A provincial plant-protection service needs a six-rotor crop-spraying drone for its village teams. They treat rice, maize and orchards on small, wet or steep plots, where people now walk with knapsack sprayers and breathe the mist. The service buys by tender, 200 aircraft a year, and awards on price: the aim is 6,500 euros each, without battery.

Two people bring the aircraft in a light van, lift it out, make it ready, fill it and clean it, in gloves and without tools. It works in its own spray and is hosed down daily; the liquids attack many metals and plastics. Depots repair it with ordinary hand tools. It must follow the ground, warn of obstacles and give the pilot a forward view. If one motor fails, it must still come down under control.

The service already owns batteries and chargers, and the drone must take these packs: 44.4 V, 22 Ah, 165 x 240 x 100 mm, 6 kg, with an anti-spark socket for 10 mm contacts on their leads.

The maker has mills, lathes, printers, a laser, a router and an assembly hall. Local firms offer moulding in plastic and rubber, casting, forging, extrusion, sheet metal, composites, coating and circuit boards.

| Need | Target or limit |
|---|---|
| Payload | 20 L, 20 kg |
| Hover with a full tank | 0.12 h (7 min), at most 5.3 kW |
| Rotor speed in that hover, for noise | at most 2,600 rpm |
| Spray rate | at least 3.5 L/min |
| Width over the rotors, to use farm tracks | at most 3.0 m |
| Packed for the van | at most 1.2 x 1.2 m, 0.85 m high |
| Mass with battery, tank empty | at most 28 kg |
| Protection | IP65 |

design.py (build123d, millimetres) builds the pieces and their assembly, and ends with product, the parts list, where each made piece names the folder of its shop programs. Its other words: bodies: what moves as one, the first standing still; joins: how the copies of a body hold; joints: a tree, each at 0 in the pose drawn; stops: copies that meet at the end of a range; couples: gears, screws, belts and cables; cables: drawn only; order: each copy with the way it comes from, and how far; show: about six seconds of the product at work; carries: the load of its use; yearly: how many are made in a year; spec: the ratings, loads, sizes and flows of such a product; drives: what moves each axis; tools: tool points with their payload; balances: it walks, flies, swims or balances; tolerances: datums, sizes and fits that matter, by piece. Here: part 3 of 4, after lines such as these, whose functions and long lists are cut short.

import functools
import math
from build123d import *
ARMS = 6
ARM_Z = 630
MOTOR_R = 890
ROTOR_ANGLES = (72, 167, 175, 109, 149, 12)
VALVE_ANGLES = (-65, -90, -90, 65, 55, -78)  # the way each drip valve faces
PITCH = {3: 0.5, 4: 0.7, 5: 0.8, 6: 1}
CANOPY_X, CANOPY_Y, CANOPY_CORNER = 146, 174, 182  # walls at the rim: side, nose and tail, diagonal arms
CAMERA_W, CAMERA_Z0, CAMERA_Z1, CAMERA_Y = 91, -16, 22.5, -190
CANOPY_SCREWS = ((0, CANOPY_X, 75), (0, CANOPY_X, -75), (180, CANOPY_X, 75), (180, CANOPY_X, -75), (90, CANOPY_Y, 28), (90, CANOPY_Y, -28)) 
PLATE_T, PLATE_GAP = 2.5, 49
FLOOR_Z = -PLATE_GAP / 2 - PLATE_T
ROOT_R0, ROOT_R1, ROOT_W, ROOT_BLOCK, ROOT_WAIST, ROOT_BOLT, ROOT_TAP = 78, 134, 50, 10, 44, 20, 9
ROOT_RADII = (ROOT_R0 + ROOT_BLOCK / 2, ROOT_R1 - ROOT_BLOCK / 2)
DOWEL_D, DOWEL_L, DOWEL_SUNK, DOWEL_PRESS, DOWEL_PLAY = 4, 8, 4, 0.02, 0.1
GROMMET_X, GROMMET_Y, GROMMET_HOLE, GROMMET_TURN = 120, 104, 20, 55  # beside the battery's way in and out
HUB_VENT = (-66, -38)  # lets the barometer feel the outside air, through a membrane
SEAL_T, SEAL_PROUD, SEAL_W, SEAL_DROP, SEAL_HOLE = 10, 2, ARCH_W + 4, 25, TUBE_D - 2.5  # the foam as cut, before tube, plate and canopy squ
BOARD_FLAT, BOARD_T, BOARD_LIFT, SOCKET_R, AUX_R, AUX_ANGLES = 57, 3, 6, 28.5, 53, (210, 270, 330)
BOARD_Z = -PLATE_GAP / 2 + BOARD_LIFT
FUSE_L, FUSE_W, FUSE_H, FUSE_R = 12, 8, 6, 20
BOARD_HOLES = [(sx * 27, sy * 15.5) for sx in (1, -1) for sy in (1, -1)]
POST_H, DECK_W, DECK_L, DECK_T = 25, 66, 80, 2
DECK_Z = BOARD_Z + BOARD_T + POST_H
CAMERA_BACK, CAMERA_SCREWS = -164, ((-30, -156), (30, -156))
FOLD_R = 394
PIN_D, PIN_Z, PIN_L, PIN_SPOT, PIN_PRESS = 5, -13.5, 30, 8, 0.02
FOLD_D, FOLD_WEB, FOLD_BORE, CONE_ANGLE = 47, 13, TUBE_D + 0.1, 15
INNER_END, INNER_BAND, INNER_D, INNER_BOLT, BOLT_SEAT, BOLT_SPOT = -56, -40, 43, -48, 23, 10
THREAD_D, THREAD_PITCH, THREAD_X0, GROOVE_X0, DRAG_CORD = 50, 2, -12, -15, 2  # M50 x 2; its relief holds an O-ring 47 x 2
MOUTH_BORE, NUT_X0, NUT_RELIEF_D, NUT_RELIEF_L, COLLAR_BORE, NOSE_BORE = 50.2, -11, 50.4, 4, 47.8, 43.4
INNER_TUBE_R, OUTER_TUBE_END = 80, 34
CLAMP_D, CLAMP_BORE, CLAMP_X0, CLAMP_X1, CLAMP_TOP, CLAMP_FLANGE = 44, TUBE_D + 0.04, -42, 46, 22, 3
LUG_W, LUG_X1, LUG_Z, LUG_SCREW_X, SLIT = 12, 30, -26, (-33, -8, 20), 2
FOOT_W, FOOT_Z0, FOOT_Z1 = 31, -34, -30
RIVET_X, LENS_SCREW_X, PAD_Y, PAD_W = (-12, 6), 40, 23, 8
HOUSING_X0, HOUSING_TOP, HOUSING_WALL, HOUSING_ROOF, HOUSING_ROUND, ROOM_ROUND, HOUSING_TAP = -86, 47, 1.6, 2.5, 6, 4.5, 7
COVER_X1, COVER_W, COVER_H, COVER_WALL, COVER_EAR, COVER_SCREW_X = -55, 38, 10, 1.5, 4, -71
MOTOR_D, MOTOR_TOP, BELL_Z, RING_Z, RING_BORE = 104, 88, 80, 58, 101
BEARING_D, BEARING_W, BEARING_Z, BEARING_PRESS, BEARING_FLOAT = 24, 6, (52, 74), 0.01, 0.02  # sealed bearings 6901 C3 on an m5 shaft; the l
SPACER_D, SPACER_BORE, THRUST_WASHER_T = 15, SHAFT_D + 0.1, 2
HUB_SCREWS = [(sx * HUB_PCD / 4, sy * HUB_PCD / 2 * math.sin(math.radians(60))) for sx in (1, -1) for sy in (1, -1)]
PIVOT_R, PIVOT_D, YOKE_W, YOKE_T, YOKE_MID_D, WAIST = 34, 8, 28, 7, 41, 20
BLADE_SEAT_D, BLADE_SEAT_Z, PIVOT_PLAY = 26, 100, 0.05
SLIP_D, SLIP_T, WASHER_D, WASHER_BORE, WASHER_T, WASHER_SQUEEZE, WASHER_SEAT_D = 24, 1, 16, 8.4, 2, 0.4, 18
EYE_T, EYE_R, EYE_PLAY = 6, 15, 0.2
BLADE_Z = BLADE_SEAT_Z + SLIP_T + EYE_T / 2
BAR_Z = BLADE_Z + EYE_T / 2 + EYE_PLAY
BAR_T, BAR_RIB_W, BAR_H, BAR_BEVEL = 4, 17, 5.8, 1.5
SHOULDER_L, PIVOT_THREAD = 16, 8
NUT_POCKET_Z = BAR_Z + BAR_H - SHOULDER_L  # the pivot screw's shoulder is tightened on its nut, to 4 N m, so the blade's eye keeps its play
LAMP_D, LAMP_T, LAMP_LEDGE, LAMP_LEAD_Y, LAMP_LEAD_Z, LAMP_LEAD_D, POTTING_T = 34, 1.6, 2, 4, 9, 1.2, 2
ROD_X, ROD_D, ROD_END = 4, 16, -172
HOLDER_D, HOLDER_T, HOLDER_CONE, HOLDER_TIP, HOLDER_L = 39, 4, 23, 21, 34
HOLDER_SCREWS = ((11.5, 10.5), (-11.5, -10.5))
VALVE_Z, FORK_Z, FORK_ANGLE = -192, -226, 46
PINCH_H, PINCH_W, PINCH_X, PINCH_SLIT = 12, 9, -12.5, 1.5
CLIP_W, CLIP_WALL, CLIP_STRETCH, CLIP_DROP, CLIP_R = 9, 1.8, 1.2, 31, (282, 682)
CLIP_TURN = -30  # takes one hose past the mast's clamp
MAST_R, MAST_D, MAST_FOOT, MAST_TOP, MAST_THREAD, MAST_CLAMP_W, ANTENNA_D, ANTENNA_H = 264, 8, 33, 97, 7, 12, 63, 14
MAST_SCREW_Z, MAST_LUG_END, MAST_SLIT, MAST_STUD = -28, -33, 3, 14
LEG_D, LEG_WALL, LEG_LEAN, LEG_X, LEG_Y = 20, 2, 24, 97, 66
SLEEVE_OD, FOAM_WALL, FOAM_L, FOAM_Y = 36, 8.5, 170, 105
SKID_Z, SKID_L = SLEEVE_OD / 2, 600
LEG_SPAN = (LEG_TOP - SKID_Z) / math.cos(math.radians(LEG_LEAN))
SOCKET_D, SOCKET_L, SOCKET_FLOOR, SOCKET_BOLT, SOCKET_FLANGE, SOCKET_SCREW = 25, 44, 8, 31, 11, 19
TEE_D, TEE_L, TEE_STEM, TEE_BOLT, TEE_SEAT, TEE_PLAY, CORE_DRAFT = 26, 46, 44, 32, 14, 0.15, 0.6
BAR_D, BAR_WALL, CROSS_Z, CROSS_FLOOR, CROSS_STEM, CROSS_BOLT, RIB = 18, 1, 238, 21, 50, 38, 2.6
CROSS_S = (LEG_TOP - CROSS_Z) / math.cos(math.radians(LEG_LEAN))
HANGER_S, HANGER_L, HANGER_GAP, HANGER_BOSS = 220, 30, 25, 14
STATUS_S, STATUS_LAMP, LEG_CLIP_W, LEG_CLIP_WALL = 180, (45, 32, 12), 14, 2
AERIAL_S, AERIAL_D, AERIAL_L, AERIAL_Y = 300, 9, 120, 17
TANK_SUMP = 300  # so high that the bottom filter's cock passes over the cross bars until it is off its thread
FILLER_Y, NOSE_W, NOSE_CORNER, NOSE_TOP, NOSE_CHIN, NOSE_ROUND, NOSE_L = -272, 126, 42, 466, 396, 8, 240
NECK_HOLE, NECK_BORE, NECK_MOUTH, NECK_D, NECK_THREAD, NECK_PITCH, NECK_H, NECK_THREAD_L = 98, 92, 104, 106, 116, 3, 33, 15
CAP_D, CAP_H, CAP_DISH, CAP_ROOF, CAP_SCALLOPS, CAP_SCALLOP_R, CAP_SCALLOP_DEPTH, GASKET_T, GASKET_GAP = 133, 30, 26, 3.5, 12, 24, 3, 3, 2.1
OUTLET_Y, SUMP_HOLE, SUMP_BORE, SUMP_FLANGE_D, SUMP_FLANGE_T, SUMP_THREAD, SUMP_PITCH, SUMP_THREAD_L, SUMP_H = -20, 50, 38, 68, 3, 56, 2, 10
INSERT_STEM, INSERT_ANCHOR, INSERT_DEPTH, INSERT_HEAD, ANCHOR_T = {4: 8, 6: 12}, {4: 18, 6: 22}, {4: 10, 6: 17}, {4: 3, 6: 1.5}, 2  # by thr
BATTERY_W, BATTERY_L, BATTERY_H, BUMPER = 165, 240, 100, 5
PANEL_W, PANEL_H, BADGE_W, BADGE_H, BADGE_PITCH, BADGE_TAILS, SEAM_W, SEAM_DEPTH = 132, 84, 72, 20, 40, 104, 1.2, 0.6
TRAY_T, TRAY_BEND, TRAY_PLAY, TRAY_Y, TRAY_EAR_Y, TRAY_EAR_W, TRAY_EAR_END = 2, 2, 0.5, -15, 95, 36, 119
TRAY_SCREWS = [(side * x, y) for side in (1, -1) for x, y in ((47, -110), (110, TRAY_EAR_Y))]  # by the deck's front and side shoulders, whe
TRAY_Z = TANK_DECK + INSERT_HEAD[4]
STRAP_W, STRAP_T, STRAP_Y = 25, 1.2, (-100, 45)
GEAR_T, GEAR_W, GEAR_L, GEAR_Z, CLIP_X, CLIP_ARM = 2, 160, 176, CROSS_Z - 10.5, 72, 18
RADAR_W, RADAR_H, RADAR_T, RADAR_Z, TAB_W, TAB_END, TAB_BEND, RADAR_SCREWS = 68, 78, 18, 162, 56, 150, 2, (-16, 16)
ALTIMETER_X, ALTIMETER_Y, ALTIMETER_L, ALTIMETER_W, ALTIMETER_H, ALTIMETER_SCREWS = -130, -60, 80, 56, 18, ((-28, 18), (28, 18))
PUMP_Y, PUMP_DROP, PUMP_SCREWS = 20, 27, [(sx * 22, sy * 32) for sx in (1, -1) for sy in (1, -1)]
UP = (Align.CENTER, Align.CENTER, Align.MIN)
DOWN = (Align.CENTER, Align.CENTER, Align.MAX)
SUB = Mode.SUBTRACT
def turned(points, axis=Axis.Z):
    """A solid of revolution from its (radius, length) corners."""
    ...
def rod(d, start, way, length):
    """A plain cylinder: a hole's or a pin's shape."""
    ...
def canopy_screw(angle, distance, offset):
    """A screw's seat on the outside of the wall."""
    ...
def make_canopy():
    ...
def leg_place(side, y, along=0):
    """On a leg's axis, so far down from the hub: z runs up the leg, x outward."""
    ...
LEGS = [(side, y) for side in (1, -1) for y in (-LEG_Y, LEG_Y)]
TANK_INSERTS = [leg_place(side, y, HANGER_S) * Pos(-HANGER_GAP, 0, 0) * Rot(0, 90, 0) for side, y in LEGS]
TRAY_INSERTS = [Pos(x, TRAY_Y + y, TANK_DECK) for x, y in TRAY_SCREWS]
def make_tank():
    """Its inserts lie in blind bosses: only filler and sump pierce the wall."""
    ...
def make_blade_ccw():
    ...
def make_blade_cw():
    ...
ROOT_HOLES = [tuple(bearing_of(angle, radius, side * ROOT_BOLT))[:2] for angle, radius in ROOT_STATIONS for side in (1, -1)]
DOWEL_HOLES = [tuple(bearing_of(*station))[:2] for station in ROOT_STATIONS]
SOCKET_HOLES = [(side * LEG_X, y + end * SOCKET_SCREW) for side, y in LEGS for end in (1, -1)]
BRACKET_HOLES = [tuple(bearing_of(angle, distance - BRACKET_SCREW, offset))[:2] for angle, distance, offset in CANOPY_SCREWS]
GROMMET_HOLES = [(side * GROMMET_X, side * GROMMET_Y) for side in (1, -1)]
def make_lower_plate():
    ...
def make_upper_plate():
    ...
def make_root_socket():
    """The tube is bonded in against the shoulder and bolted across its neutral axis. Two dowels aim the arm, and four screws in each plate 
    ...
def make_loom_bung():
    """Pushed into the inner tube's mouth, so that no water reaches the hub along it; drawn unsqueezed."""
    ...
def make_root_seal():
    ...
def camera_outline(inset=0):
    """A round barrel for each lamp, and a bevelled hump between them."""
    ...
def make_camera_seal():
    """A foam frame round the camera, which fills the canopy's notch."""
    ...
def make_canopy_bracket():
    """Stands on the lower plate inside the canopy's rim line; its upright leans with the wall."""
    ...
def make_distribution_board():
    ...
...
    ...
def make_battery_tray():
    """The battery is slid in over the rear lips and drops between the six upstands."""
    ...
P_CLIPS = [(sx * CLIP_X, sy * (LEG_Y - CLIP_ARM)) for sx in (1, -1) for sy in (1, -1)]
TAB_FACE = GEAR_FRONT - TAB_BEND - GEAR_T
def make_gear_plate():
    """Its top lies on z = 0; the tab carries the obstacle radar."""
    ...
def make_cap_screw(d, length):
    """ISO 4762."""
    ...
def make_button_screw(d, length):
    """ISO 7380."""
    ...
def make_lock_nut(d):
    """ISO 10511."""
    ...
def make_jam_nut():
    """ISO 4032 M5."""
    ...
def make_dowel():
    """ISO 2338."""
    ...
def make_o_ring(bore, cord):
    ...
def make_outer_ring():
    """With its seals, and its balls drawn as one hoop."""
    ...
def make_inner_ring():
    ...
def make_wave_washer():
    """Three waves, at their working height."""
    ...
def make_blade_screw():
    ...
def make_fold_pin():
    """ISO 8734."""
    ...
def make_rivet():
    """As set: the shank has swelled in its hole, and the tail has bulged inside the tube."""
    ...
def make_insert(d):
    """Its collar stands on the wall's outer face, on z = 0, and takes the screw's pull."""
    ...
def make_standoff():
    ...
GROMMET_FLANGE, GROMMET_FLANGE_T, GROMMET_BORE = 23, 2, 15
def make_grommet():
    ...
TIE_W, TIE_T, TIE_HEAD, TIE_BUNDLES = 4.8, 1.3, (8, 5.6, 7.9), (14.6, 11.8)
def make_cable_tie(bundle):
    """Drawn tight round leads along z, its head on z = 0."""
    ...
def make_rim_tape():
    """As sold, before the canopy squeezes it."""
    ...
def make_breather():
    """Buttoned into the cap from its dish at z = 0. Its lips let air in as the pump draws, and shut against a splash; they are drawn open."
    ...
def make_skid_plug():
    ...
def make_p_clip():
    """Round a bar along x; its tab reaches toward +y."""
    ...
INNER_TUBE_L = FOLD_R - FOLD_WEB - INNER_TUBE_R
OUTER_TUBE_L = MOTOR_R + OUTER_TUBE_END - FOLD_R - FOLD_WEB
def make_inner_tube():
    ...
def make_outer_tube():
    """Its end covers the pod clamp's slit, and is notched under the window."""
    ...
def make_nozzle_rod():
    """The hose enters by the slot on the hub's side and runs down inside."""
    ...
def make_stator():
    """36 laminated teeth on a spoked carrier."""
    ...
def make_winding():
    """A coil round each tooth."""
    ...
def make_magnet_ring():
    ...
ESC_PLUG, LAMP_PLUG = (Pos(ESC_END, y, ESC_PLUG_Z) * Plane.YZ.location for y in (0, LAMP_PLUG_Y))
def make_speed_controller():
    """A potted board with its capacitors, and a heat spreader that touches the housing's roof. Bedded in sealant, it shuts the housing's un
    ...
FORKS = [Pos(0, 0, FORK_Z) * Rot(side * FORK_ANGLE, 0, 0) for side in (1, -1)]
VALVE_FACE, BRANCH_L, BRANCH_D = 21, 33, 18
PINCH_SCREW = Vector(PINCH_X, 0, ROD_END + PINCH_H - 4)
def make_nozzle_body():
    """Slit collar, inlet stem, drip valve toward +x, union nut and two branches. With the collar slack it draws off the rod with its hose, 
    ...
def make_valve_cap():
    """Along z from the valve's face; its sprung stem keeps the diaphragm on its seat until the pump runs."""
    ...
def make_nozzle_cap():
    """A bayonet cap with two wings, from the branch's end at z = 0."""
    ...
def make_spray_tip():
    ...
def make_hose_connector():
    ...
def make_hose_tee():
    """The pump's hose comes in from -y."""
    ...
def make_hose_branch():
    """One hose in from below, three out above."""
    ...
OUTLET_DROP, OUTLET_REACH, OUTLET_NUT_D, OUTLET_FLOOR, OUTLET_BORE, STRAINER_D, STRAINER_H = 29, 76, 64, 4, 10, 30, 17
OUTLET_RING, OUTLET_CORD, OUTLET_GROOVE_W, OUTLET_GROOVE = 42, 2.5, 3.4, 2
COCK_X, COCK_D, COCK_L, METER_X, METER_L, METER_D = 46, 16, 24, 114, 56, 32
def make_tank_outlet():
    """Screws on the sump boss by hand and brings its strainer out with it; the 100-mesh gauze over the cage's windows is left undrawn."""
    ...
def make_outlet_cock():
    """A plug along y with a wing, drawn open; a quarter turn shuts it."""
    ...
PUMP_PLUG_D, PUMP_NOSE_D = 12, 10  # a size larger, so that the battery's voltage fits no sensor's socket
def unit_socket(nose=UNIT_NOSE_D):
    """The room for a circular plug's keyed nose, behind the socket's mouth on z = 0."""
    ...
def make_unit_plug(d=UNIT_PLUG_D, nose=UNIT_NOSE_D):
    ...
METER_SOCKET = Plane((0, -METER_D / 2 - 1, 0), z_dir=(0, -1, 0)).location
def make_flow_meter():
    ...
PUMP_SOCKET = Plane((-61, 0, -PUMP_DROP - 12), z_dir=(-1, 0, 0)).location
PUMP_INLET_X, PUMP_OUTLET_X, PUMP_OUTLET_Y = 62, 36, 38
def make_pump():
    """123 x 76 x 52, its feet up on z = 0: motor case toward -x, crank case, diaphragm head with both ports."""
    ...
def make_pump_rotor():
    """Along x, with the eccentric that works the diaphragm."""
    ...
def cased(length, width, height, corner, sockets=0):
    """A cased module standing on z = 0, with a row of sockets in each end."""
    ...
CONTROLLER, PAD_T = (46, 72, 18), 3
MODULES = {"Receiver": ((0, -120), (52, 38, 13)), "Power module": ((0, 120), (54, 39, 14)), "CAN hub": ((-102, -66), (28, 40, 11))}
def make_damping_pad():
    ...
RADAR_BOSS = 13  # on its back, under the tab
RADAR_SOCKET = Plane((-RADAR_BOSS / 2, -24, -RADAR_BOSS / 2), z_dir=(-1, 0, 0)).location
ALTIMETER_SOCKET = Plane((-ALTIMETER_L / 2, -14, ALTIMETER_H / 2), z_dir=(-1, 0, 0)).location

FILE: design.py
def make_obstacle_radar():
    with BuildPart() as radar:
        add(cased(RADAR_W, RADAR_H, RADAR_T, 6))
        with Locations((0, 0, RADAR_T)):
            Box(RADAR_W - 9, RADAR_H - 9, 1.2, mode=SUB)
        with Locations(RADAR_SOCKET):
            Box(RADAR_BOSS, RADAR_BOSS, RADAR_BOSS, align=DOWN)
        add([RADAR_SOCKET * unit_socket(), *(rod(3, (x, 0, 0), (0, 0, 1), 6) for x in RADAR_SCREWS)], mode=SUB)
    return radar.part


def make_terrain_radar():
    with BuildPart() as radar:
        add(cased(ALTIMETER_L, ALTIMETER_W, ALTIMETER_H, 6))
        add([ALTIMETER_SOCKET * unit_socket(), *(rod(3, (x, -y, 0), (0, 0, 1), 6) for x, y in ALTIMETER_SCREWS)], mode=SUB)
    return radar.part


CAMERA_LAMP_X, CAMERA_LAMP_Z, CAMERA_LAMP_D = 32, 0, 18


def make_camera():
    """A lens between two lamps; its foot is screwed to the lower plate."""
    with BuildPart() as camera:
        extrude(Plane.XZ.offset(-CAMERA_BACK) * camera_outline(), CAMERA_BACK - CAMERA_Y, dir=(0, -1, 0))
        chamfer(camera.edges().group_by(Axis.Y)[0], 1)
        add(rod(16, (0, CAMERA_Y, CAMERA_LAMP_Z), (0, -1, 0), 4))
        add(rod(10, (0, CAMERA_Y - 4, CAMERA_LAMP_Z), ALONG, 2), mode=SUB)
        add([rod(CAMERA_LAMP_D, (side * CAMERA_LAMP_X, CAMERA_Y, CAMERA_LAMP_Z), ALONG, 4) for side in (1, -1)], mode=SUB)
        with Locations((0, CAMERA_BACK, -PLATE_GAP / 2)):
            Box(72, 15, 20, align=(Align.CENTER, Align.MIN, Align.MIN))
        add([rod(3, (x, y, -PLATE_GAP / 2), (0, 0, 1), 7) for x, y in CAMERA_SCREWS], mode=SUB)
    return camera.part


def make_camera_lamp():
    with BuildPart() as lamp:
        add(turned([(0, 0), (CAMERA_LAMP_D / 2, 0), (CAMERA_LAMP_D / 2, 4), (7, 4), (3, 1.5), (0, 3)]))
    return lamp.part


def make_antenna():
    with BuildPart() as antenna:
        with Locations((0, 0, 6)):
            Cylinder(ANTENNA_D / 2, ANTENNA_H, align=UP)
        fillet(antenna.edges().sort_by(Axis.Z)[-1], 9)
        fillet(antenna.edges().sort_by(Axis.Z)[0], 3)
        Cylinder(7, 6, align=UP)
        add(Pos(0, 0, 5.4 + ANTENNA_H) * tube(43, 1.2, 1), mode=SUB)
        Cylinder(5 / 2, MAST_THREAD + 1, align=UP, mode=SUB)
    return antenna.part


def leg_clip():
    """A sprung clip round a leg along z, open toward -y."""
    with BuildPart() as clip:
        Cylinder(LEG_D / 2 + LEG_CLIP_WALL, LEG_CLIP_W)
        Hole(LEG_D / 2)
        Box(0.8 * LEG_D, LEG_D, LEG_CLIP_W, align=(Align.CENTER, Align.MAX, Align.CENTER), mode=SUB)
    return clip.part


def make_aerial():
    """A whip that points aft and down from its clip, below tank and battery."""
    with BuildPart() as aerial:
        add(leg_clip())
        with Locations((0, AERIAL_Y)):
            Box(AERIAL_D + 3, AERIAL_D + 4, LEG_CLIP_W)
        add(Plane((0, AERIAL_Y, 0), z_dir=(0, 1, -1)).location * turned([(0, 0), (AERIAL_D / 2, 0), (AERIAL_D / 2, 35), (AERIAL_D / 2 - 1, AERIAL_L - 2), (2, AERIAL_L), (0, AERIAL_L)]))
    return aerial.part


STATUS_BACK = LEG_D / 2 + LEG_CLIP_WALL / 2


def make_status_lamp():
    """Its window faces +y, away from the leg, round the arming button."""
    length, width, thick = STATUS_LAMP
    with BuildPart() as lamp:
        add([leg_clip(), Pos(0, STATUS_BACK) * Rot(-90, 0, 0) * cased(width, length, thick, 3)])
        with Locations((0, STATUS_BACK + thick)):
            Box(width - 6, 1, length - 6, mode=SUB)
        add(rod(18, (0, STATUS_BACK + thick - 2, 0), ALONG, 5))
    return lamp.part


def battery_seams():
    """The lines pressed into the end face: a border, a middle line, and two six-sided badges with tails."""
    with BuildSketch() as badge:
        Rectangle(BADGE_W, BADGE_H)
        chamfer(badge.vertices(), BADGE_H / 2 - SEAM_W)
    with BuildSketch() as field:
        add(badge.sketch)
        offset(amount=-SEAM_W)
    with BuildSketch() as seams:
        Rectangle(PANEL_W, PANEL_H)
        Rectangle(PANEL_W - 2 * SEAM_W, PANEL_H - 2 * SEAM_W, mode=SUB)
        Rectangle(PANEL_W, SEAM_W)
        with GridLocations(0, BADGE_PITCH, 1, 2):
            Rectangle(BADGE_TAILS, SEAM_W)
            add(badge.sketch)
            add(field.sketch, mode=SUB)
    return seams.sketch


def make_battery():
    face = Plane((0, BUMPER - BATTERY_L / 2, BATTERY_H / 2), x_dir=ACROSS, z_dir=(0, -1, 0))
    with BuildPart() as battery:
        with Locations((0, 0, BUMPER)):
            Box(BATTERY_W - 2 * BUMPER, BATTERY_L - 2 * BUMPER, BATTERY_H - 2 * BUMPER, align=UP)
        extrude(face * battery_seams(), SEAM_DEPTH, dir=ALONG, mode=SUB)
        add(face.location * rod(9, (-47, 27, 0), (0, 0, -1), 1.5), mode=SUB)  # the pack's vent
    return battery.part


def make_battery_bumper():
    """One of four corner rails, about the battery's middle."""
    with BuildPart() as bumper:
        with Locations((BATTERY_W / 2, 0, BATTERY_H / 2)):
            Box(30, BATTERY_L, 18, align=(Align.MAX, Align.CENTER, Align.MAX))
        fillet(bumper.edges(), 3)
        Box(BATTERY_W - 2 * BUMPER, BATTERY_L - 2 * BUMPER, BATTERY_H - 2 * BUMPER, mode=SUB)
    return bumper.part


def make_battery_strap():
    """Round battery and tray, from the tray's underside at z = 0."""
    with BuildPart() as strap:
        with BuildSketch(Plane.XZ) as loop:
            with Locations((0, (BATTERY_H + TRAY_T) / 2)):
                RectangleRounded(BATTERY_W + 2 * STRAP_T, BATTERY_H + TRAY_T + 2 * STRAP_T, STRAP_T)
                Rectangle(BATTERY_W, BATTERY_H + TRAY_T, mode=SUB)
        extrude(loop.sketch, STRAP_W / 2, both=True)
    return strap.part


def plug_body(width, thick, start, end):
    """Along z; two cut corners on one side key it."""
    with BuildSketch(Plane.XY.offset(start)) as outline:
        Rectangle(width, thick)
        chamfer(outline.vertices().group_by(Axis.X)[-1], thick / 3)
    return Solid.extrude(outline.sketch.face(), (0, 0, end - start))


def socket_room(width, thick, grip=0):
    """The room for a plug's nose, behind the socket's mouth on z = 0."""
    return plug_body(width - 2 + grip, thick - 2 + grip, -PLUG_NOSE, 0)


def make_socket(width, thick, length):
    with BuildPart() as socket:
        add(plug_body(width, thick, 0, length))
        add(Pos(0, 0, length) * socket_room(width, thick), mode=SUB)
    return socket.part


def make_plug(width, thick, length):
    """From the socket's mouth at z = 0."""
    with BuildPart() as plug:
        add([socket_room(width, thick, PLUG_GRIP), plug_body(width, thick, 0, length)])
    return plug.part


XT90, XT30, MAIN_PLUG, LAMP_PLUG_SIZE = (20.8, 10.4, 27), (10.4, 5.4, 11), (36, 18, 30), (6.5, 5, 6)
XT90_PLUG_L, PLUG_L, MAIN_PLUG_L, PLUG_NOSE, PLUG_GRIP = 12, 8, 20, 7, 0.04


# ---- Where the pieces lie
def aim(point, way):
    """A place whose z points that way: a screw's head, a nut's top."""
    return Plane(point, z_dir=way).location


def through(place, way, seat):
    """A cross bolt's place and its nut's."""
    return place * aim(Vector(way) * -seat, Vector(way) * -1), place * aim(Vector(way) * seat, way)


EACH = range(ARMS)
HUB = Pos(0, 0, ARM_Z)
FLOOR, FLOOR_TOP, ROOF, ROOF_TOP = (HUB * Pos(0, 0, z) for z in (FLOOR_Z, -PLATE_GAP / 2, PLATE_GAP / 2, -FLOOR_Z))
FLIP, LYING, FACING = Rot(180, 0, 0), Rot(0, 90, 0), Plane.YZ.location
ARM = [HUB * Rot(0, 0, 60 * k) for k in EACH]
FOLD = [arm * Pos(FOLD_R, 0, 0) for arm in ARM]
POD = [arm * Pos(MOTOR_R, 0, 0) for arm in ARM]
ROTOR = [POD[k] * Rot(0, 0, ROTOR_ANGLES[k] - 60 * k) for k in EACH]
PIVOT = [[rotor * Rot(0, 0, turn) * Pos(PIVOT_R, 0, 0) for turn in (0, 180)] for rotor in ROTOR]
NOZZLE = [POD[k] * Pos(ROD_X, 0, 0) * Rot(0, 0, VALVE_ANGLES[k] - 60 * k) for k in EACH]
VALVE = Pos(VALVE_FACE, 0, VALVE_Z) * LYING
FOLD_BOLTS = [through(fold * Pos(x, 0, 0), ALONG, BOLT_SEAT) for fold in FOLD for x in (INNER_BOLT, OUTER_BOLT)]
ROOT_BOLTS = [through(arm * Pos(ROOT_RADII[1], 0, 0), ALONG, ROOT_W / 2) for arm in ARM]
CONNECTOR = Pos(-66, 0, -59) * Rot(0, 22, 0)
MAST = ARM[1] * Pos(MAST_R, 0, 0)
HOSE_CLIPS = [(ARM[k] * Pos(CLIP_R[0], 0, 0) * Rot(CLIP_TURN if k == 1 else 0, 0, 0), ARM[k] * Pos(CLIP_R[1], 0, 0)) for k in EACH]
LEG = [leg_place(*leg) for leg in LEGS]
SKID = [leg_place(side, 0, LEG_SPAN) for side in (1, -1)]
CROSS = [Pos(0, y, CROSS_Z) for y in (-LEG_Y, LEG_Y)]
LEG_BOLTS = [bolt for leg in LEG for bolt in (through(leg * Pos(0, 0, -SOCKET_BOLT), ALONG, SOCKET_D / 2), through(leg * Pos(0, 0, -CROSS_S), ALONG, TEE_SEAT), through(leg * Pos(0, 0, TEE_BOLT - LEG_SPAN), (-1, 0, 0), TEE_SEAT),
                                              through(leg * Pos(0, 0, -LEG_SPAN), (-1, 0, 0), TEE_SEAT), through(leg * Pos(0, 0, -CROSS_S) * Pos(Vector(INWARD) * CROSS_BOLT), ALONG, BAR_D / 2))]
GEAR = Pos(0, 0, GEAR_Z)
UNDER_GEAR = GEAR * Pos(0, 0, -GEAR_T)
PUMP = UNDER_GEAR * Pos(0, PUMP_Y, 0)
OUTLET = Pos(0, OUTLET_Y, TANK_SUMP)
COCK, METER = (OUTLET * Pos(x, 0, -OUTLET_DROP) for x in (COCK_X, METER_X))
RADAR, ALTIMETER = Pos(0, TAB_FACE, RADAR_Z) * Rot(90, 0, 0), UNDER_GEAR * Pos(ALTIMETER_X, ALTIMETER_Y) * FLIP
UNIT_PLUGS = {"Pump": PUMP * PUMP_SOCKET, "Flow meter": METER * METER_SOCKET, "Obstacle radar": RADAR * RADAR_SOCKET, "Terrain radar": ALTIMETER * ALTIMETER_SOCKET}
AERIALS = [leg_place(side, LEG_Y, AERIAL_S) * Rot(0, 0, 90 - 90 * side) for side in (1, -1)]
STATUS = leg_place(-1, LEG_Y, STATUS_S) * Rot(0, 0, -90)
GROMMET = [FLOOR_TOP * Pos(x, y) * Rot(0, 0, GROMMET_TURN + turn) for (x, y), turn in zip(GROMMET_HOLES, (0, 180))]
LAMP = Pos(CLAMP_X1 + LAMP_LEDGE - LAMP_T, 0, 0) * FACING
HOSE_TEE = PUMP * Pos(PUMP_OUTLET_X, 95, -PUMP_DROP)
RISER = [leg_place(side, 0, 385) * Pos(4, 0, 0) for side in (1, -1)]
BRANCH = [leg_place(side, 0, 112) * Pos(30, 0, 0) for side in (1, -1)]
FILLER = Pos(0, FILLER_Y, NOSE_TOP)
TRAY = Pos(0, TRAY_Y, TRAY_Z)
BATTERY = TRAY * Pos(0, 0, TRAY_T)
MAIN = Pos(GROMMET_X, 128, 538)
BOARD = HUB * Pos(0, 0, BOARD_Z)
DECK_TOP = HUB * Pos(0, 0, DECK_Z + DECK_T)
MOTOR_SOCKET = Pos(SOCKET_R, 0, BOARD_Z + BOARD_T + XT90[1] / 2) * FACING
AUX = [BOARD * Rot(0, 0, angle) * Pos(AUX_R, 0, BOARD_T) * Rot(0, 0, 90) for angle in AUX_ANGLES]

if __name__ == "__main__":
    cap_screw, button_screw = functools.cache(make_cap_screw), functools.cache(make_button_screw)
    nut, pivot_nut, root_socket, dowel, root_seal, bracket = make_lock_nut(4), make_lock_nut(6), make_root_socket(), make_dowel(), make_root_seal(), make_canopy_bracket()
    inner_tube, outer_tube, fold_inner, fold_outer, collar, stop_ring = make_inner_tube(), make_outer_tube(), make_fold_inner(), make_fold_outer(), make_collar(), make_stop_ring()
    pin, drag_ring, bung, pod_seal, potting = make_fold_pin(), make_o_ring(FOLD_D, DRAG_CORD), make_loom_bung(), make_pod_seal(), make_lamp_potting()
    bearing_spacer, wave_washer, aerial, unit_plug, lamp_plug = make_bearing_spacer(), make_wave_washer(), make_aerial(), make_unit_plug(), make_plug(*LAMP_PLUG_SIZE)

    pod_clamp, housing, cover, esc, lens, lamp_board, rivet = make_pod_clamp(), make_pod_housing(), make_lead_cover(), make_speed_controller(), make_lens(), make_lamp_board(), make_rivet()
    base, stator, winding, magnet_ring, bell, shaft = make_motor_base(), make_stator(), make_winding(), make_magnet_ring(), make_bell(), make_motor_shaft()
    outer_ring, inner_ring, thrust_washer = make_outer_ring(), make_inner_ring(), tube(15, 4.85, THRUST_WASHER_T)
    yoke, top_bar, blade_ccw, blade_cw, blade_screw = make_yoke(), make_top_bar(), make_blade_ccw(), make_blade_cw(), make_blade_screw()
    holder, nozzle_rod, nozzle, valve_cap, nozzle_cap, tip = make_rod_holder(), make_nozzle_rod(), make_nozzle_body(), make_valve_cap(), make_nozzle_cap(), make_spray_tip()
    diaphragm, hose_clip, connector, branch = rod(22, (0, 0, 0), (0, 0, 1), 1.8), make_hose_clip(), make_hose_connector(), make_hose_branch()
    leg_socket, leg_tube, skid, cross_bar, sleeve, skid_plug = make_leg_socket(), make_leg(), make_skid(), make_cross_bar(), make_skid_sleeve(), make_skid_plug()
    skid_tee, cross_tee, hanger, p_clip, leg_insert, tray_insert = make_skid_tee(), make_cross_tee(), make_tank_hanger(), make_p_clip(), make_insert(6), make_insert(4)
    bumper, strap, grommet, standoff, spacer, camera_lamp = make_battery_bumper(), make_battery_strap(), make_grommet(), make_standoff(), tube(6, 1.4, BOARD_LIFT), make_camera_lamp()
    motor_fuse, motor_socket, motor_plug, aux_socket, aux_plug = make_motor_fuse(), make_socket(*XT90), make_plug(*XT90[:2], XT90_PLUG_L), make_socket(*XT30), make_plug(*XT30[:2], PLUG_L)
    sealing_washer, slip_washer, friction_washer = tube(7, 2, 1.5), tube(SLIP_D, (SLIP_D - WASHER_BORE) / 2, SLIP_T), tube(WASHER_D, (WASHER_D - WASHER_BORE) / 2, WASHER_T)
    assembly = Compound(children=[
        FLOOR * make_lower_plate(),  # Lower plate-1
        ROOF * make_upper_plate(),  # Upper plate-1
        *[arm * root_socket for arm in ARM],  # Root socket
        *[FLOOR_TOP * Pos(x, y, DOWEL_SUNK - DOWEL_L) * dowel for x, y in DOWEL_HOLES],  # Root dowel
        *[head * cap_screw(4, 60) for head, _ in ROOT_BOLTS],  # Root bolt
        *[end * nut for _, end in ROOT_BOLTS],  # Root nut
        *[face * Pos(x, y) * way * button_screw(5, 10) for face, way in ((FLOOR, FLIP), (ROOF_TOP, Location())) for x, y in ROOT_HOLES],  # Plate screw, thread lock
        *[ARM[k] * Pos((CANOPY_CORNER if k % 3 else CANOPY_X) + SEAL_PROUD - SEAL_T, 0, 0) * FACING * root_seal for k in EACH],  # Root seal
        FLOOR_TOP * make_rim_tape(),  # Rim tape-1
        HUB * Pos(0, SEAL_T - SEAL_PROUD - CANOPY_Y) * Rot(90, 0, 0) * make_camera_seal(),  # Camera seal-1
        HUB * make_canopy(),  # Canopy-1
        *[FLOOR_TOP * Rot(0, 0, angle) * Pos(distance, offset) * bracket for angle, distance, offset in CANOPY_SCREWS],  # Canopy bracket
        *[FLOOR * Pos(x, y) * FLIP * button_screw(3, 6) for x, y in BRACKET_HOLES],  # Bracket screw, thread lock
        *[HUB * canopy_screw(*screw) * Pos(0, 0, -0.2) * sealing_washer for screw in CANOPY_SCREWS],  # Sealing washer
        *[HUB * canopy_screw(*screw) * Pos(0, 0, 1.3) * button_screw(3, 6) for screw in CANOPY_SCREWS],  # Canopy screw, nylon patch
        *[FLOOR_TOP * Pos(x, y) * grommet for x, y in GROMMET_HOLES],  # Grommet
        GROMMET[0] * Pos(0, 0, GROMMET_FLANGE_T) * make_cable_tie(TIE_BUNDLES[0]),  # Battery lead tie-1
        GROMMET[1] * Pos(0, 0, GROMMET_FLANGE_T) * make_cable_tie(TIE_BUNDLES[1]),  # Sensor lead tie-1
        FLOOR_TOP * Pos(HUB_VENT) * rod(12, (0, 0, 0), (0, 0, 1), 0.4),  # Vent patch-1
        BOARD * make_distribution_board(),  # Distribution board-1
        *[FLOOR_TOP * Pos(x, y) * spacer for x, y in BOARD_HOLES],  # Board spacer
        *[FLOOR * Pos(x, y) * FLIP * button_screw(3, 16) for x, y in BOARD_HOLES],  # Board screw, thread lock
        *[BOARD * Pos(x, y, BOARD_T) * standoff for x, y in BOARD_HOLES],  # Deck standoff
        HUB * Pos(0, 0, DECK_Z) * make_deck(),  # Deck-1
        *[DECK_TOP * Pos(x, y) * button_screw(3, 8) for x, y in BOARD_HOLES],  # Deck screw, thread lock
        *[arm * MOTOR_SOCKET * motor_socket for arm in ARM],  # Motor socket
        *[arm * Pos(FUSE_R, 0, BOARD_Z + BOARD_T) * motor_fuse for arm in ARM],  # Motor fuse
        *[arm * MOTOR_SOCKET * Pos(0, 0, XT90[2]) * motor_plug for arm in ARM],  # Motor plug
        *[aux * aux_socket for aux in AUX],  # Auxiliary socket
        *[aux * Pos(0, 0, XT30[2]) * aux_plug for aux in AUX],  # Auxiliary plug
        DECK_TOP * make_damping_pad(),  # Damping pad-1
        DECK_TOP * Pos(0, 0, PAD_T) * cased(*CONTROLLER, 4, 6),  # Flight controller-1
        ROOF_TOP * Pos(MODULES["Receiver"][0]) * cased(*MODULES["Receiver"][1], 4, 3),  # Receiver-1
        ROOF_TOP * Pos(MODULES["Power module"][0]) * cased(*MODULES["Power module"][1], 4, 3),  # Power module-1
        ROOF_TOP * Pos(MODULES["CAN hub"][0]) * cased(*MODULES["CAN hub"][1], 3, 3),  # CAN hub-1
        HUB * make_camera(),  # Camera-1
        *[HUB * aim((side * CAMERA_LAMP_X, CAMERA_Y + 4, CAMERA_LAMP_Z), (0, -1, 0)) * camera_lamp for side in (1, -1)],  # Camera lamp
        *[FLOOR * Pos(x, y) * FLIP * button_screw(3, 8) for x, y in CAMERA_SCREWS],  # Camera screw, thread lock
        MAST * make_mast_clamp(),  # Mast clamp-1
        MAST * aim((0, -LUG_W / 2, MAST_SCREW_Z), (0, -1, 0)) * cap_screw(3, 12),  # Mast screw, thread lock-1
        MAST * Pos(0, 0, MAST_SHOULDER) * make_mast(),  # Mast-1
        MAST * Pos(0, 0, MAST_FOOT) * make_jam_nut(),  # Mast jam nut-1
        MAST * Pos(0, 0, MAST_TOP) * make_antenna(),  # Antenna-1
        *[arm * Pos(INNER_TUBE_R, 0, 0) * LYING * inner_tube for arm in ARM],  # Inner tube
        *[arm * Pos(INNER_TUBE_R, 0, 0) * FACING * bung for arm in ARM],  # Loom bung
        *[fold * Pos(FOLD_WEB, 0, 0) * LYING * outer_tube for fold in FOLD],  # Outer tube
        *[fold * fold_inner for fold in FOLD],  # Fold fork
        *[fold * fold_outer for fold in FOLD],  # Fold tongue
        *[fold * aim((0, -PIN_L / 2, PIN_Z), ALONG) * pin for fold in FOLD],  # Fold pin
        *[fold * collar for fold in FOLD],  # Lock collar
        *[fold * Pos((GROOVE_X0 + THREAD_X0) / 2, 0, 0) * LYING * drag_ring for fold in FOLD],  # Collar O-ring
        *[fold * Pos(OUTER_BOLT, 0, 0) * stop_ring for fold in FOLD],  # Stop ring
        *[head * cap_screw(4, 55) for head, _ in FOLD_BOLTS],  # Fold bolt
        *[end * nut for _, end in FOLD_BOLTS],  # Fold nut
        *[place * FACING * hose_clip for pair in HOSE_CLIPS for place in pair],  # Hose clip
        *[pod * pod_clamp for pod in POD],  # Pod clamp
        *[pod * aim((x, -LUG_W / 2, LUG_Z), (0, -1, 0)) * cap_screw(3, 12) for pod in POD for x in LUG_SCREW_X],  # Lug screw, thread lock
        *[pod * aim((x, side * PAD_Y, 0), (0, side, 0)) * rivet for pod in POD for side in (1, -1) for x in RIVET_X],  # Pod rivet
        *[pod * housing for pod in POD],  # Pod housing
        *[pod * Pos(x, y, CLAMP_TOP - CLAMP_FLANGE) * FLIP * cap_screw(3, 8) for pod in POD for x, y in POD_SCREWS],  # Pod screw, thread lock
        *[pod * esc for pod in POD],  # Speed controller
        *[pod * ESC_PLUG * motor_plug for pod in POD],  # Pod plug
        *[pod * LAMP_PLUG * lamp_plug for pod in POD],  # Lamp plug
        *[pod * Pos(0, 0, CLAMP_TOP) * pod_seal for pod in POD],  # Pod seal
        *[pod * Pos(0, 0, HOUSING_TOP) * cover for pod in POD],  # Lead cover
        *[pod * Pos(x, y, HOUSING_TOP + COVER_EAR) * cap_screw(3, 10) for pod in POD for x, y in COVER_SCREWS],  # Cover screw, thread lock
        *[pod * Pos(CLAMP_X1, 0, 0) * FACING * lens for pod in POD],  # Lamp lens
        *[pod * LAMP * lamp_board for pod in POD],  # Lamp board
        *[pod * LAMP * potting for pod in POD],  # Lamp potting
        *[pod * aim((LENS_SCREW_X, side * PAD_Y, 0), (0, side, 0)) * button_screw(3, 6) for pod in POD for side in (1, -1)],  # Lens screw, nylon patch
        *[pod * base for pod in POD],  # Motor base
        *[pod * Pos(x, y, BASE_BOTTOM) * FLIP * button_screw(4, 10) for pod in POD for x, y in MOTOR_SCREWS],  # Motor screw, thread lock
        *[pod * stator for pod in POD],  # Motor stator
        *[pod * winding for pod in POD],  # Motor winding
        *[pod * Pos(0, 0, z) * outer_ring for pod in POD for z in BEARING_Z],  # Bearing outer ring
        *[pod * Pos(0, 0, WAVE_Z) * wave_washer for pod in POD],  # Wave washer
        *[rotor * Pos(0, 0, z) * inner_ring for rotor in ROTOR for z in BEARING_Z],  # Bearing inner ring
        *[rotor * Pos(0, 0, BEARING_Z[0] + BEARING_W) * bearing_spacer for rotor in ROTOR],  # Bearing spacer
        *[rotor * magnet_ring for rotor in ROTOR],  # Motor magnet ring
        *[rotor * bell for rotor in ROTOR],  # Motor bell
        *[rotor * shaft for rotor in ROTOR],  # Motor shaft
        *[rotor * Pos(0, 0, BEARING_Z[0]) * FLIP * thrust_washer for rotor in ROTOR],  # Thrust washer
        *[rotor * Pos(0, 0, BEARING_Z[0] - THRUST_WASHER_T) * FLIP * button_screw(5, 10) for rotor in ROTOR],  # Thrust screw, thread lock
        *[rotor * yoke for rotor in ROTOR],  # Propeller yoke
        *[rotor * Pos(x, y, MOTOR_TOP + YOKE_T) * cap_screw(4, 14) for rotor in ROTOR for x, y in HUB_SCREWS],  # Yoke screw, thread lock
        *[rotor * Pos(0, 0, BAR_Z) * top_bar for rotor in ROTOR],  # Top bar
        *[pivot * Pos(0, 0, BLADE_Z) * blade_ccw for pair in PIVOT[0::2] for pivot in pair],  # Propeller blade CCW
        *[pivot * Pos(0, 0, BLADE_Z) * blade_cw for pair in PIVOT[1::2] for pivot in pair],  # Propeller blade CW
        *[pivot * Pos(0, 0, BLADE_Z + EYE_T / 2 - WASHER_SQUEEZE) * friction_washer for pair in PIVOT for pivot in pair],  # Friction washer
        *[pivot * Pos(0, 0, BLADE_SEAT_Z) * slip_washer for pair in PIVOT for pivot in pair],  # Slip washer
        *[pivot * Pos(0, 0, BAR_Z + BAR_H) * blade_screw for pair in PIVOT for pivot in pair],  # Pivot screw, thread lock
        *[pivot * Pos(0, 0, NUT_POCKET_Z) * FLIP * pivot_nut for pair in PIVOT for pivot in pair],  # Pivot nut
        *[pod * Pos(ROD_X, 0, FOOT_Z0) * holder for pod in POD],  # Rod holder
        *[pod * Pos(ROD_X + x, y, FOOT_Z0 - HOLDER_T) * FLIP * button_screw(3, 8) for pod in POD for x, y in HOLDER_SCREWS],  # Holder screw, thread lock
        *[pod * Pos(ROD_X, 0, ROD_END) * nozzle_rod for pod in POD],  # Nozzle rod
        *[place * nozzle for place in NOZZLE],  # Nozzle body
        *[place * aim(PINCH_SCREW - Vector(0, PINCH_W / 2), (0, -1, 0)) * cap_screw(3, 10) for place in NOZZLE],  # Nozzle screw, nylon patch
        *[place * VALVE * diaphragm for place in NOZZLE],  # Drip diaphragm
        *[place * VALVE * valve_cap for place in NOZZLE],  # Drip valve cap
        *[place * fork * Pos(0, 0, -BRANCH_L) * nozzle_cap for place in NOZZLE for fork in FORKS],  # Nozzle cap
        *[place * fork * Pos(0, 0, -BRANCH_L) * tip for place in NOZZLE for fork in FORKS],  # Spray tip
        *[place * connector for place in [pod * CONNECTOR for pod in POD] + [riser * LYING for riser in RISER]],  # Hose connector
        *[leg * leg_socket for leg in LEG],  # Leg socket
        *[FLOOR_TOP * Pos(x, y) * cap_screw(5, 12) for x, y in SOCKET_HOLES],  # Socket screw, thread lock
        *[leg * Pos(0, 0, -LEG_FOOT) * leg_tube for leg in LEG],  # Leg
        *[leg * Pos(0, 0, -HANGER_S) * hanger for leg in LEG],  # Tank hanger
        *[leg * Pos(0, 0, -CROSS_S) * cross_tee for leg in LEG],  # Cross bar tee
        *[leg * Pos(0, 0, -LEG_SPAN) * skid_tee for leg in LEG],  # Skid tee
        *[place * aerial for place in AERIALS],  # Radio aerial
        STATUS * make_status_lamp(),  # Status lamp-1
        *[head * cap_screw(4, 35) for n, (head, _) in enumerate(LEG_BOLTS) if n % 5 < 4],  # Leg bolt
        *[head * cap_screw(4, 25) for head, _ in LEG_BOLTS[4::5]],  # Cross bar bolt
        *[end * nut for _, end in LEG_BOLTS],  # Leg nut
        *[place * Rot(-90, 0, 0) * Pos(0, 0, -SKID_L / 2) * skid for place in SKID],  # Skid
        *[place * Rot(turn, 0, 0) * Pos(0, 0, FOAM_Y) * sleeve for place in SKID for turn in (-90, 90)],  # Skid sleeve
        *[place * Rot(turn, 0, 0) * Pos(0, 0, SKID_L / 2) * skid_plug for place in SKID for turn in (-90, 90)],  # Skid plug
        *[place * LYING * Pos(0, 0, -CROSS_L / 2) * cross_bar for place in CROSS],  # Cross bar
        make_tank(),  # Tank-1
        *[place * leg_insert for place in TANK_INSERTS],  # Tank insert
        *[leg * aim((TEE_SEAT, 0, -HANGER_S), ACROSS) * cap_screw(6, 50) for leg in LEG],  # Tank bolt, thread lock
        FILLER * make_filler_neck(),  # Filler neck-1
        FILLER * Pos(0, 0, NECK_H + GASKET_GAP - CAP_DEPTH) * make_filler_cap(),  # Filler cap-1
        FILLER * Pos(0, 0, NECK_H + GASKET_GAP - GASKET_T) * make_cap_gasket(),  # Cap gasket-1
        FILLER * Pos(0, 0, NECK_H + GASKET_GAP + CAP_ROOF - CAP_DISH_DEPTH) * make_breather(),  # Breather-1
        OUTLET * make_sump_boss(),  # Sump boss-1
        OUTLET * make_tank_outlet(),  # Tank outlet-1
        OUTLET * Pos(0, 0, -SUMP_H - OUTLET_GROOVE / 2) * make_o_ring(OUTLET_RING, OUTLET_CORD),  # Outlet seal-1
        COCK * make_outlet_cock(),  # Outlet cock-1
        *[place * tray_insert for place in TRAY_INSERTS],  # Tray insert
        TRAY * make_battery_tray(),  # Battery tray-1
        *[BATTERY * Pos(x, y) * button_screw(4, 10) for x, y in TRAY_SCREWS],  # Tray screw, thread lock
        BATTERY * make_battery(),  # Battery-1
        *[BATTERY * Pos(0, 0, BATTERY_H / 2) * Rot(over, 0, about) * bumper for over in (0, 180) for about in (0, 180)],  # Battery bumper
        *[TRAY * Pos(0, y - TRAY_Y) * strap for y in STRAP_Y],  # Battery strap
        MAIN * Pos(0, 0, -MAIN_PLUG[2]) * make_socket(*MAIN_PLUG),  # Battery socket-1
        MAIN * make_plug(*MAIN_PLUG[:2], MAIN_PLUG_L),  # Battery plug-1
        GEAR * make_gear_plate(),  # Gear plate-1
        *[Pos(x, math.copysign(LEG_Y, y), CROSS_Z) * Rot(0, 0, 180 if y > 0 else 0) * p_clip for x, y in P_CLIPS],  # P-clip
        *[UNDER_GEAR * Pos(x, y) * FLIP * button_screw(4, 10) for x, y in P_CLIPS],  # Clip screw
        *[GEAR * Pos(x, y, 2) * nut for x, y in P_CLIPS],  # Clip nut
        PUMP * make_pump(),  # Pump-1
        PUMP * Pos(0, 0, -PUMP_DROP) * make_pump_rotor(),  # Pump rotor-1
        *[GEAR * Pos(x, PUMP_Y + y) * button_screw(4, 8) for x, y in PUMP_SCREWS],  # Pump screw, thread lock
        METER * make_flow_meter(),  # Flow meter-1
        HOSE_TEE * make_hose_tee(),  # Hose tee-1
        *[place * branch for place in BRANCH],  # Hose branch
        RADAR * make_obstacle_radar(),  # Obstacle radar-1
        ALTIMETER * make_terrain_radar(),  # Terrain radar-1
        UNIT_PLUGS["Pump"] * make_unit_plug(PUMP_PLUG_D, PUMP_NOSE_D),  # Pump plug-1
        *[place * unit_plug for name, place in UNIT_PLUGS.items() if name != "Pump"],  # Circular plug
        *[place * button_screw(3, 6) for place in [aim((x, TAB_FACE + GEAR_T, RADAR_Z), ALONG) for x in RADAR_SCREWS] + [GEAR * Pos(ALTIMETER_X + x, ALTIMETER_Y + y) for x, y in ALTIMETER_SCREWS]],  # Radar screw, thread lock
    ])


# ---- The product
def spot(place, x=0, y=0, z=0):
    return [round(v, 3) for v in (place * Pos(x, y, z)).position]


def heading(place, x, y, z):
    return [round(v, 5) for v in ((place * Pos(x, y, z)).position - place.position).normalized()]


def copies(name, count=1, k=0):
    """The k-th run of so many copies."""
    return [f"{name}-{k * count + n + 1}" for n in range(count)]


def made(folder, material, finish, **more):
    return {"folder": folder, "material": material, "finish": finish, **more}


def unit(name, material, finish, grams, **more):
    return {"bought": name, "material": material, "finish": finish, "grams": grams, **more}


def thread(male, d, start, end, pitch=None):
    return {"male": male, "d": d, "pitch": pitch or PITCH[d], "from": list(start), "to": list(end)}


def standard(name):
    return {"bought": name, "material": "stainless steel 304", "finish": "stainless steel"}


LOCKED, PATCHED = ", thread lock", ", nylon patch"  # liquid thread lock would craze the lens and the canopy
ALLOY, SHEET, NYLON, LAMINATE = "aluminium 6061-T6", "aluminium 5052-H32", "PA6-GF30", "phenolic laminate"
BLACK, NATURAL, SILVER, PLASTIC, CARBON = "#1c1c1f anodised aluminium", "#c3c6ca anodised aluminium", "aluminium", "black plastic", "#26272b plastic"
MOTOR = "frameless brushless outrunner motor 9614, 100 KV, 44.4 V, 70 A peak, sensorless"
NOZZLE_UNIT = "twin-head spray nozzle with 8 mm push-in inlet, anti-drip diaphragm valve, bayonet caps and 110-01 fan tips"
PUMP_UNIT = "diaphragm pump with brushless motor and controller, 44.4 V 60 W, 5 L/min, 3.5 bar, IP67"
BATTERY_UNIT = "lithium polymer battery 12S 44.4 V 22 Ah, 25C, with protection board and thermistor"
CAMERA_UNIT = "FPV camera with two LED lamps, 24 to 60 V 8 W, IP67"
MAIN_UNIT = "anti-spark battery connector with 10 mm contacts, 250 A lasting, 500 A for 10 s"
OUTLET_UNIT = "tank bottom filter M56 x 2 with 100-mesh stainless strainer, shut-off cock and 12 mm push-in outlet"

PIECES = {
    "Lower plate": made("lower_plate", ALLOY, BLACK),
    "Upper plate": made("upper_plate", ALLOY, BLACK),
    "Deck": made("deck", LAMINATE, CARBON),
    "Root socket": made("root_socket", ALLOY, BLACK),
    "Loom bung": made("loom_bung", "silicone", "black rubber"),
    "Root seal": made("root_seal", "foam", "black rubber"),
    "Camera seal": made("camera_seal", "foam", "black rubber"),
    "Canopy": made("canopy", "ASA", "#f7a800 plastic"),
    "Canopy bracket": made("canopy_bracket", SHEET, BLACK),
    "Distribution board": made("distribution_board", "FR4", "black"),
    "Mast clamp": made("mast_clamp", ALLOY, BLACK),
    "Mast": made("mast", "aluminium 7075-T6", BLACK, threads=[thread(True, 5, (0, 0, -1.5), (0, 0, -MAST_STUD)), thread(True, 5, (0, 0, MAST_L + 1.5), (0, 0, MAST_L + MAST_THREAD))]),
    "Fold fork": made("fold_fork", ALLOY, BLACK, threads=[thread(True, THREAD_D, (THREAD_X0, 0, 0), (0, 0, 0), THREAD_PITCH)]),
    "Fold tongue": made("fold_tongue", ALLOY, BLACK),
    "Lock collar": made("lock_collar", ALLOY, BLACK, threads=[thread(False, THREAD_D, (NUT_X0, 0, 0), (0, 0, 0), THREAD_PITCH)]),
    "Stop ring": made("stop_ring", ALLOY, BLACK),
    "Hose clip": made("hose_clip", "silicone", "black rubber"),
    "Pod clamp": made("pod_clamp", ALLOY, NATURAL),
    "Pod housing": made("pod_housing", ALLOY, NATURAL),
    "Pod seal": made("pod_seal", "rubber EPDM", "black rubber"),
    "Lead cover": made("lead_cover", ALLOY, NATURAL),
    "Lamp lens": made("lamp_lens", "PC", "#b4f2d6 clear"),
    "Lamp board": made("lamp_board", "FR4", "green"),
    "Motor base": made("motor_base", ALLOY, NATURAL),
    "Motor bell": made("motor_bell", ALLOY, NATURAL),
    "Motor shaft": made("motor_shaft", "stainless steel 303", "stainless steel"),
    "Bearing spacer": made("bearing_spacer", ALLOY, SILVER),
    "Propeller yoke": made("propeller_yoke", ALLOY, NATURAL),
    "Top bar": made("top_bar", ALLOY, NATURAL),
    "Propeller blade CCW": made("blade_ccw", NYLON, "#45464c plastic"),
    "Propeller blade CW": made("blade_cw", NYLON, "#45464c plastic"),
    "Rod holder": made("rod_holder", NYLON, PLASTIC),
    "Leg socket": made("leg_socket", ALLOY, BLACK),
    "Leg": made("leg", ALLOY, BLACK),
    "Skid": made("skid", ALLOY, BLACK),
    "Cross bar": made("cross_bar", ALLOY, BLACK),
    "Skid sleeve": made("skid_sleeve", "foam", "#2b2b2d rubber"),
    "Skid tee": made("skid_tee", NYLON, PLASTIC),
    "Cross bar tee": made("cross_tee", NYLON, PLASTIC),
    "Tank hanger": made("tank_hanger", NYLON, PLASTIC),
    "Tank": made("tank", "HDPE", "white plastic"),
    "Filler neck": made("filler_neck", "HDPE", "white plastic", threads=[thread(True, NECK_THREAD, (0, 0, NECK_H - NECK_THREAD_L), (0, 0, NECK_H), NECK_PITCH)]),
    "Sump boss": made("sump_boss", "HDPE", "white plastic", threads=[thread(True, SUMP_THREAD, (0, 0, SUMP_THREAD_L - SUMP_H), (0, 0, -SUMP_H), SUMP_PITCH)]),
    "Filler cap": made("filler_cap", "PP", PLASTIC, threads=[thread(False, NECK_THREAD, (0, 0, CAP_SKIRT), (0, 0, CAP_DEPTH - CAP_RELIEF), NECK_PITCH)]),
    "Cap gasket": made("cap_gasket", "foam", "black rubber"),
    "Battery tray": made("battery_tray", SHEET, NATURAL),
    "Gear plate": made("gear_plate", SHEET, BLACK),
    "Inner tube": unit(f"carbon fibre tube 40 x 37 x {INNER_TUBE_L}, cut and drilled", "carbon fibre", CARBON, 86),
    "Outer tube": unit(f"carbon fibre tube 40 x 37 x {OUTER_TUBE_L}, cut, drilled and notched", "carbon fibre", CARBON, 142),
    "Nozzle rod": unit("carbon fibre tube 16 x 14 x 136, cut and slotted", "carbon fibre", CARBON, 9),
    "Motor stator": unit(MOTOR, "laminated silicon steel", "steel", 188),
    "Motor winding": unit(MOTOR, "copper, varnished", "copper", 122),
    "Motor magnet ring": unit(MOTOR, "steel ring with neodymium magnets", "black paint", 134),
    "Bearing outer ring": {"bought": "BEARING 6901"},
    "Bearing inner ring": {"bought": "BEARING 6901"},
    "Speed controller": unit("sensorless FOC speed controller (ESC) 80 A, 12S, with XT90 (2+2) inlet and 5 V lamp output, potted, IP67", "potted circuit board", PLASTIC, 85),
    "Wave washer": unit("wave spring washer for bearing 6901, 23.6 x 20.6 x 0.3, 35 N", "stainless spring steel 301", "stainless steel", 0.25, flexible=True),
    "Thrust washer": unit("thick washer DIN 7349 M5, 5.3 x 15 x 2, stainless, 200 HV", "stainless steel 304", "stainless steel", 2.4),
    "Slip washer": unit("ptfe washer M8, 8.4 x 24 x 1", "PTFE", "white plastic", 0.9),
    "Friction washer": unit("rubber washer M8, 8.4 x 16 x 2, 50 Shore A", "rubber EPDM", "black rubber", 0.3),
    "Pivot screw" + LOCKED: unit("low-head shoulder screw 8 x 16, thread M6 x 8, 10.9, shoulder length +0.05 / 0", "alloy steel", "nickel", 11, threads=[thread(True, 6, (0, 0, -SHOULDER_L), (0, 0, -SHOULDER_L - PIVOT_THREAD))]),
    "Pod rivet": unit("blind rivet ISO 15983 3 x 8, stainless A2", "stainless steel 304", "stainless steel", 0.6, set=True),  # set wet with sealant
    "Nozzle body": unit(NOZZLE_UNIT, "PA6-GF30", PLASTIC, 34, threads=[thread(False, 3, PINCH_SCREW + Vector(0, PINCH_SLIT / 2), PINCH_SCREW + Vector(0, PINCH_W / 2))]),
    "Drip valve cap": unit(NOZZLE_UNIT, "PA6-GF30", PLASTIC, 10),
    "Drip diaphragm": unit(NOZZLE_UNIT, "rubber FKM", "black rubber", 1),
    "Nozzle cap": unit(NOZZLE_UNIT, "acetal", "#12a866 plastic", 6),
    "Spray tip": unit(NOZZLE_UNIT, "acetal with a ceramic orifice", "#12a866 plastic", 1.5),
    "Hose connector": unit("push-in straight connector for 8 mm hose, 10 bar", "acetal", "#1c2f8a plastic", 7),
    "Hose tee": unit("push-in tee for 8 mm hose, 10 bar", "acetal", "#1c2f8a plastic", 11),

    "Hose branch": unit("push-in three-way branch for 8 mm hose, 10 bar", "acetal", "#1c2f8a plastic", 19),
    "Flow meter": unit("turbine flow meter 0.2 to 6 L/min, Hall pulses, 5 V, 12 mm push-in ports", "acetal", PLASTIC, 40),
    "Pump": unit(PUMP_UNIT, "nylon head, aluminium case", PLASTIC, 300, threads=[thread(False, 4, (x, y, 0), (x, y, -6)) for x, y in PUMP_SCREWS]),
    "Pump rotor": unit(PUMP_UNIT, "steel with magnets", "steel", 88),
    "Tank outlet": unit(OUTLET_UNIT, "PP", PLASTIC, 38, threads=[thread(False, SUMP_THREAD, (0, 0, SUMP_THREAD_L - SUMP_H), (0, 0, -SUMP_H), SUMP_PITCH)]),
    "Outlet cock": unit(OUTLET_UNIT, "PP", "#1c2f8a plastic", 5),
    "Outlet seal": {"bought": "ORING 42x2.5", "material": "rubber FKM", "finish": "black rubber"},
    "Collar O-ring": {"bought": "ORING 47x2", "material": "rubber EPDM", "finish": "black rubber"},
    **{name: unit(f"blind rotomoulding insert M{d} with hexagon anchor flange", "stainless steel 316", "stainless steel", grams, threads=[thread(False, d, (0, 0, INSERT_HEAD[d]), (0, 0, 2 - INSERT_DEPTH[d]))])
       for name, d, grams in (("Tank insert", 6, 19), ("Tray insert", 4, 9))},
    "Battery": unit(BATTERY_UNIT, "pouch cells in an aluminium skin", "#c9ccdc paint", 5880),
    "Battery bumper": unit(BATTERY_UNIT, "TPU", "#6b6d72 plastic", 30),
    "Battery strap": unit("hook-and-loop battery strap, non-slip webbing 25 x 750", "nylon webbing", "black fabric", 18, flexible=True),
    "Battery socket": unit(MAIN_UNIT, "nylon, gilded copper", "#f2b705 plastic", 38),
    "Battery plug": unit(MAIN_UNIT, "nylon, gilded copper", "#f2b705 plastic", 35),
    "Motor socket": unit("XT90PW board connector, 45 A lasting, 90 A peak", "nylon, gilded brass", "#f2b705 plastic", 8),
    "Motor fuse": unit("board fuse 80 A, 75 V DC, 12 x 8 x 6", "ceramic, silvered copper", "white plastic", 2),
    "Motor plug": unit("XT90 cable plug, 45 A lasting, 90 A peak", "nylon, gilded brass", "#f2b705 plastic", 7),
    "Pod plug": unit("XT90 (2+2) cable plug with signal contacts, 45 A lasting, 90 A peak", "nylon, gilded brass", "#f2b705 plastic", 7),
    "Lamp plug": unit("keyed two-pole cable plug, 2 mm pitch, 2 A", "nylon, tinned brass", "white plastic", 0.3),
    "Circular plug": unit("snap-in circular cable plug 8 mm, four poles, keyed, 60 V 4 A, IP67", "TPU, gilded brass", PLASTIC, 4),
    "Pump plug": unit("snap-in circular cable plug 10 mm, three poles, keyed, 60 V 5 A, IP67", "TPU, gilded brass", PLASTIC, 5),
    "Auxiliary socket": unit("XT30U board connector, 15 A", "nylon, gilded brass", "#f2b705 plastic", 1),
    "Auxiliary plug": unit("XT30U cable plug, 15 A", "nylon, gilded brass", "#f2b705 plastic", 1),
    "Flight controller": unit("agricultural flight controller with inertial sensors, barometer, arming lock and motor-out mode for six rotors, 5 V 3 W", "aluminium case", SILVER, 87),
    "Damping pad": unit("self-adhesive damping foam pad 40 x 62 x 3", "foam", "grey rubber", 1),
    "Receiver": unit("2.4 GHz radio receiver with video link, 5 V 2 W", "ABS case", PLASTIC, 25),
    "Radio aerial": unit("2.4 GHz whip antenna, 3 dBi, with clip for 20 mm tube and coaxial lead, IP67", "TPU case", PLASTIC, 14),
    "Status lamp": unit("flight status LED module with arming button, CAN, 12 V 1 W, with clip for 20 mm tube and lead, IP67", "ASA case", PLASTIC, 20),
    "Power module": unit("power module, 11 to 60 V in, 5 V 4 A and 12 V 2 A out, with fuse and voltage sensing", "aluminium case", SILVER, 41),
    "CAN hub": unit("CAN hub, 12 V", "ABS case", PLASTIC, 14),
    "Antenna": unit("GNSS antenna with compass, 5 V 0.5 W", "ASA case", "white plastic", 45, threads=[thread(False, 5, (0, 0, 0), (0, 0, MAST_THREAD + 1))]),
    "Camera": unit(CAMERA_UNIT, "aluminium case", "black paint", 85, threads=[thread(False, 3, (x, y, -PLATE_GAP / 2), (x, y, 7 - PLATE_GAP / 2)) for x, y in CAMERA_SCREWS]),
    "Camera lamp": unit(CAMERA_UNIT, "PC", "chrome", 2),
    "Obstacle radar": unit("77 GHz obstacle radar, CAN, 12 V 2.5 W, IP67", "ASA case", "#3c3c46 plastic", 90, threads=[thread(False, 3, (x, 0, 0), (x, 0, 6)) for x in RADAR_SCREWS]),
    "Terrain radar": unit("24 GHz terrain radar, CAN, 12 V 1.5 W, IP67", "ASA case", PLASTIC, 80, threads=[thread(False, 3, (x, -y, 0), (x, -y, 6)) for x, y in ALTIMETER_SCREWS]),
    "Grommet": unit("cable grommet 15 x 20 x 23, groove 2.5", "rubber EPDM", "black rubber", 2.2, flexible=True),
    "Rim tape": unit("self-adhesive closed-cell EPDM foam tape, 3 wide, 4 thick", "foam", "black rubber", 2),
    "Lamp potting": unit("polyurethane potting resin, 2 ml", "polyurethane resin", "clear", 2),
    "Vent patch": unit("self-adhesive membrane vent, 12 across, IP67", "membrane on an adhesive ring", "white plastic", 0.05),
    "Breather": unit("duckbill breather valve for a 6 mm hole, bore 4, opens at 2 mbar", "rubber FKM", "black rubber", 0.5),
    **{name: unit("outdoor cable tie, black UV-stabilised nylon, 4.8 wide, 220 N", "PA66", PLASTIC, 0.7) for name in ("Battery lead tie", "Sensor lead tie")},
    "Sealing washer": unit("flat sealing ring 3 x 7 x 1.5, EPDM", "rubber EPDM", "black rubber", 0.06),
    "Board spacer": unit("aluminium spacer 3.2 x 6 x 6", "aluminium", SILVER, 0.3),
    "Deck standoff": unit("hexagon standoff M3 x 25, female both ends", "aluminium", SILVER, 1.3, threads=[thread(False, 3, (0, 0, 0), (0, 0, POST_H))]),
    "Skid plug": unit("rubber end plug for round tube 20 x 2", "rubber EPDM", "black rubber", 2.5),
    "P-clip": unit("P-clip 18 mm, band 12 wide, black nylon, M4", "PA6", PLASTIC, 1.8),
    "Fold pin": unit("hardened dowel pin 5 m6 x 30, stainless C1, ISO 8734", "stainless steel 420, hardened", "stainless steel", 4.6),
    "Root dowel": standard("ISO2338 4x8"),
    "Root bolt": standard("ISO4762 M4x60"),
    "Fold bolt": standard("ISO4762 M4x55"),
    "Leg bolt": standard("ISO4762 M4x35"),
    "Cross bar bolt": standard("ISO4762 M4x25"),
    **{name: standard("ISO10511 M4") for name in ("Root nut", "Fold nut", "Leg nut", "Clip nut")},
    "Pivot nut": standard("ISO7040 M6"),
    "Mast jam nut": standard("ISO4032 M5"),
    **{name: standard("ISO7380 M3x6") for name in ("Bracket screw" + LOCKED, "Lens screw" + PATCHED, "Canopy screw" + PATCHED, "Radar screw" + LOCKED)},
    **{name + LOCKED: standard("ISO7380 M3x8") for name in ("Deck screw", "Camera screw", "Holder screw")},
    **{name: standard("ISO7380 M4x10") for name in ("Motor screw" + LOCKED, "Tray screw" + LOCKED, "Clip screw")},
    "Pod screw" + LOCKED: standard("ISO4762 M3x8"),
    **{name: standard("ISO4762 M3x10") for name in ("Cover screw" + LOCKED, "Nozzle screw" + PATCHED)},
    **{name + LOCKED: standard("ISO4762 M3x12") for name in ("Lug screw", "Mast screw")},
    "Board screw" + LOCKED: standard("ISO7380 M3x16"),
    "Pump screw" + LOCKED: standard("ISO7380 M4x8"),
    **{name + LOCKED: standard("ISO7380 M5x10") for name in ("Plate screw", "Thrust screw")},
    "Yoke screw" + LOCKED: standard("ISO4762 M4x14"),
    "Socket screw" + LOCKED: standard("ISO4762 M5x12"),
    "Tank bolt" + LOCKED: standard("ISO4762 M6x50"),
}
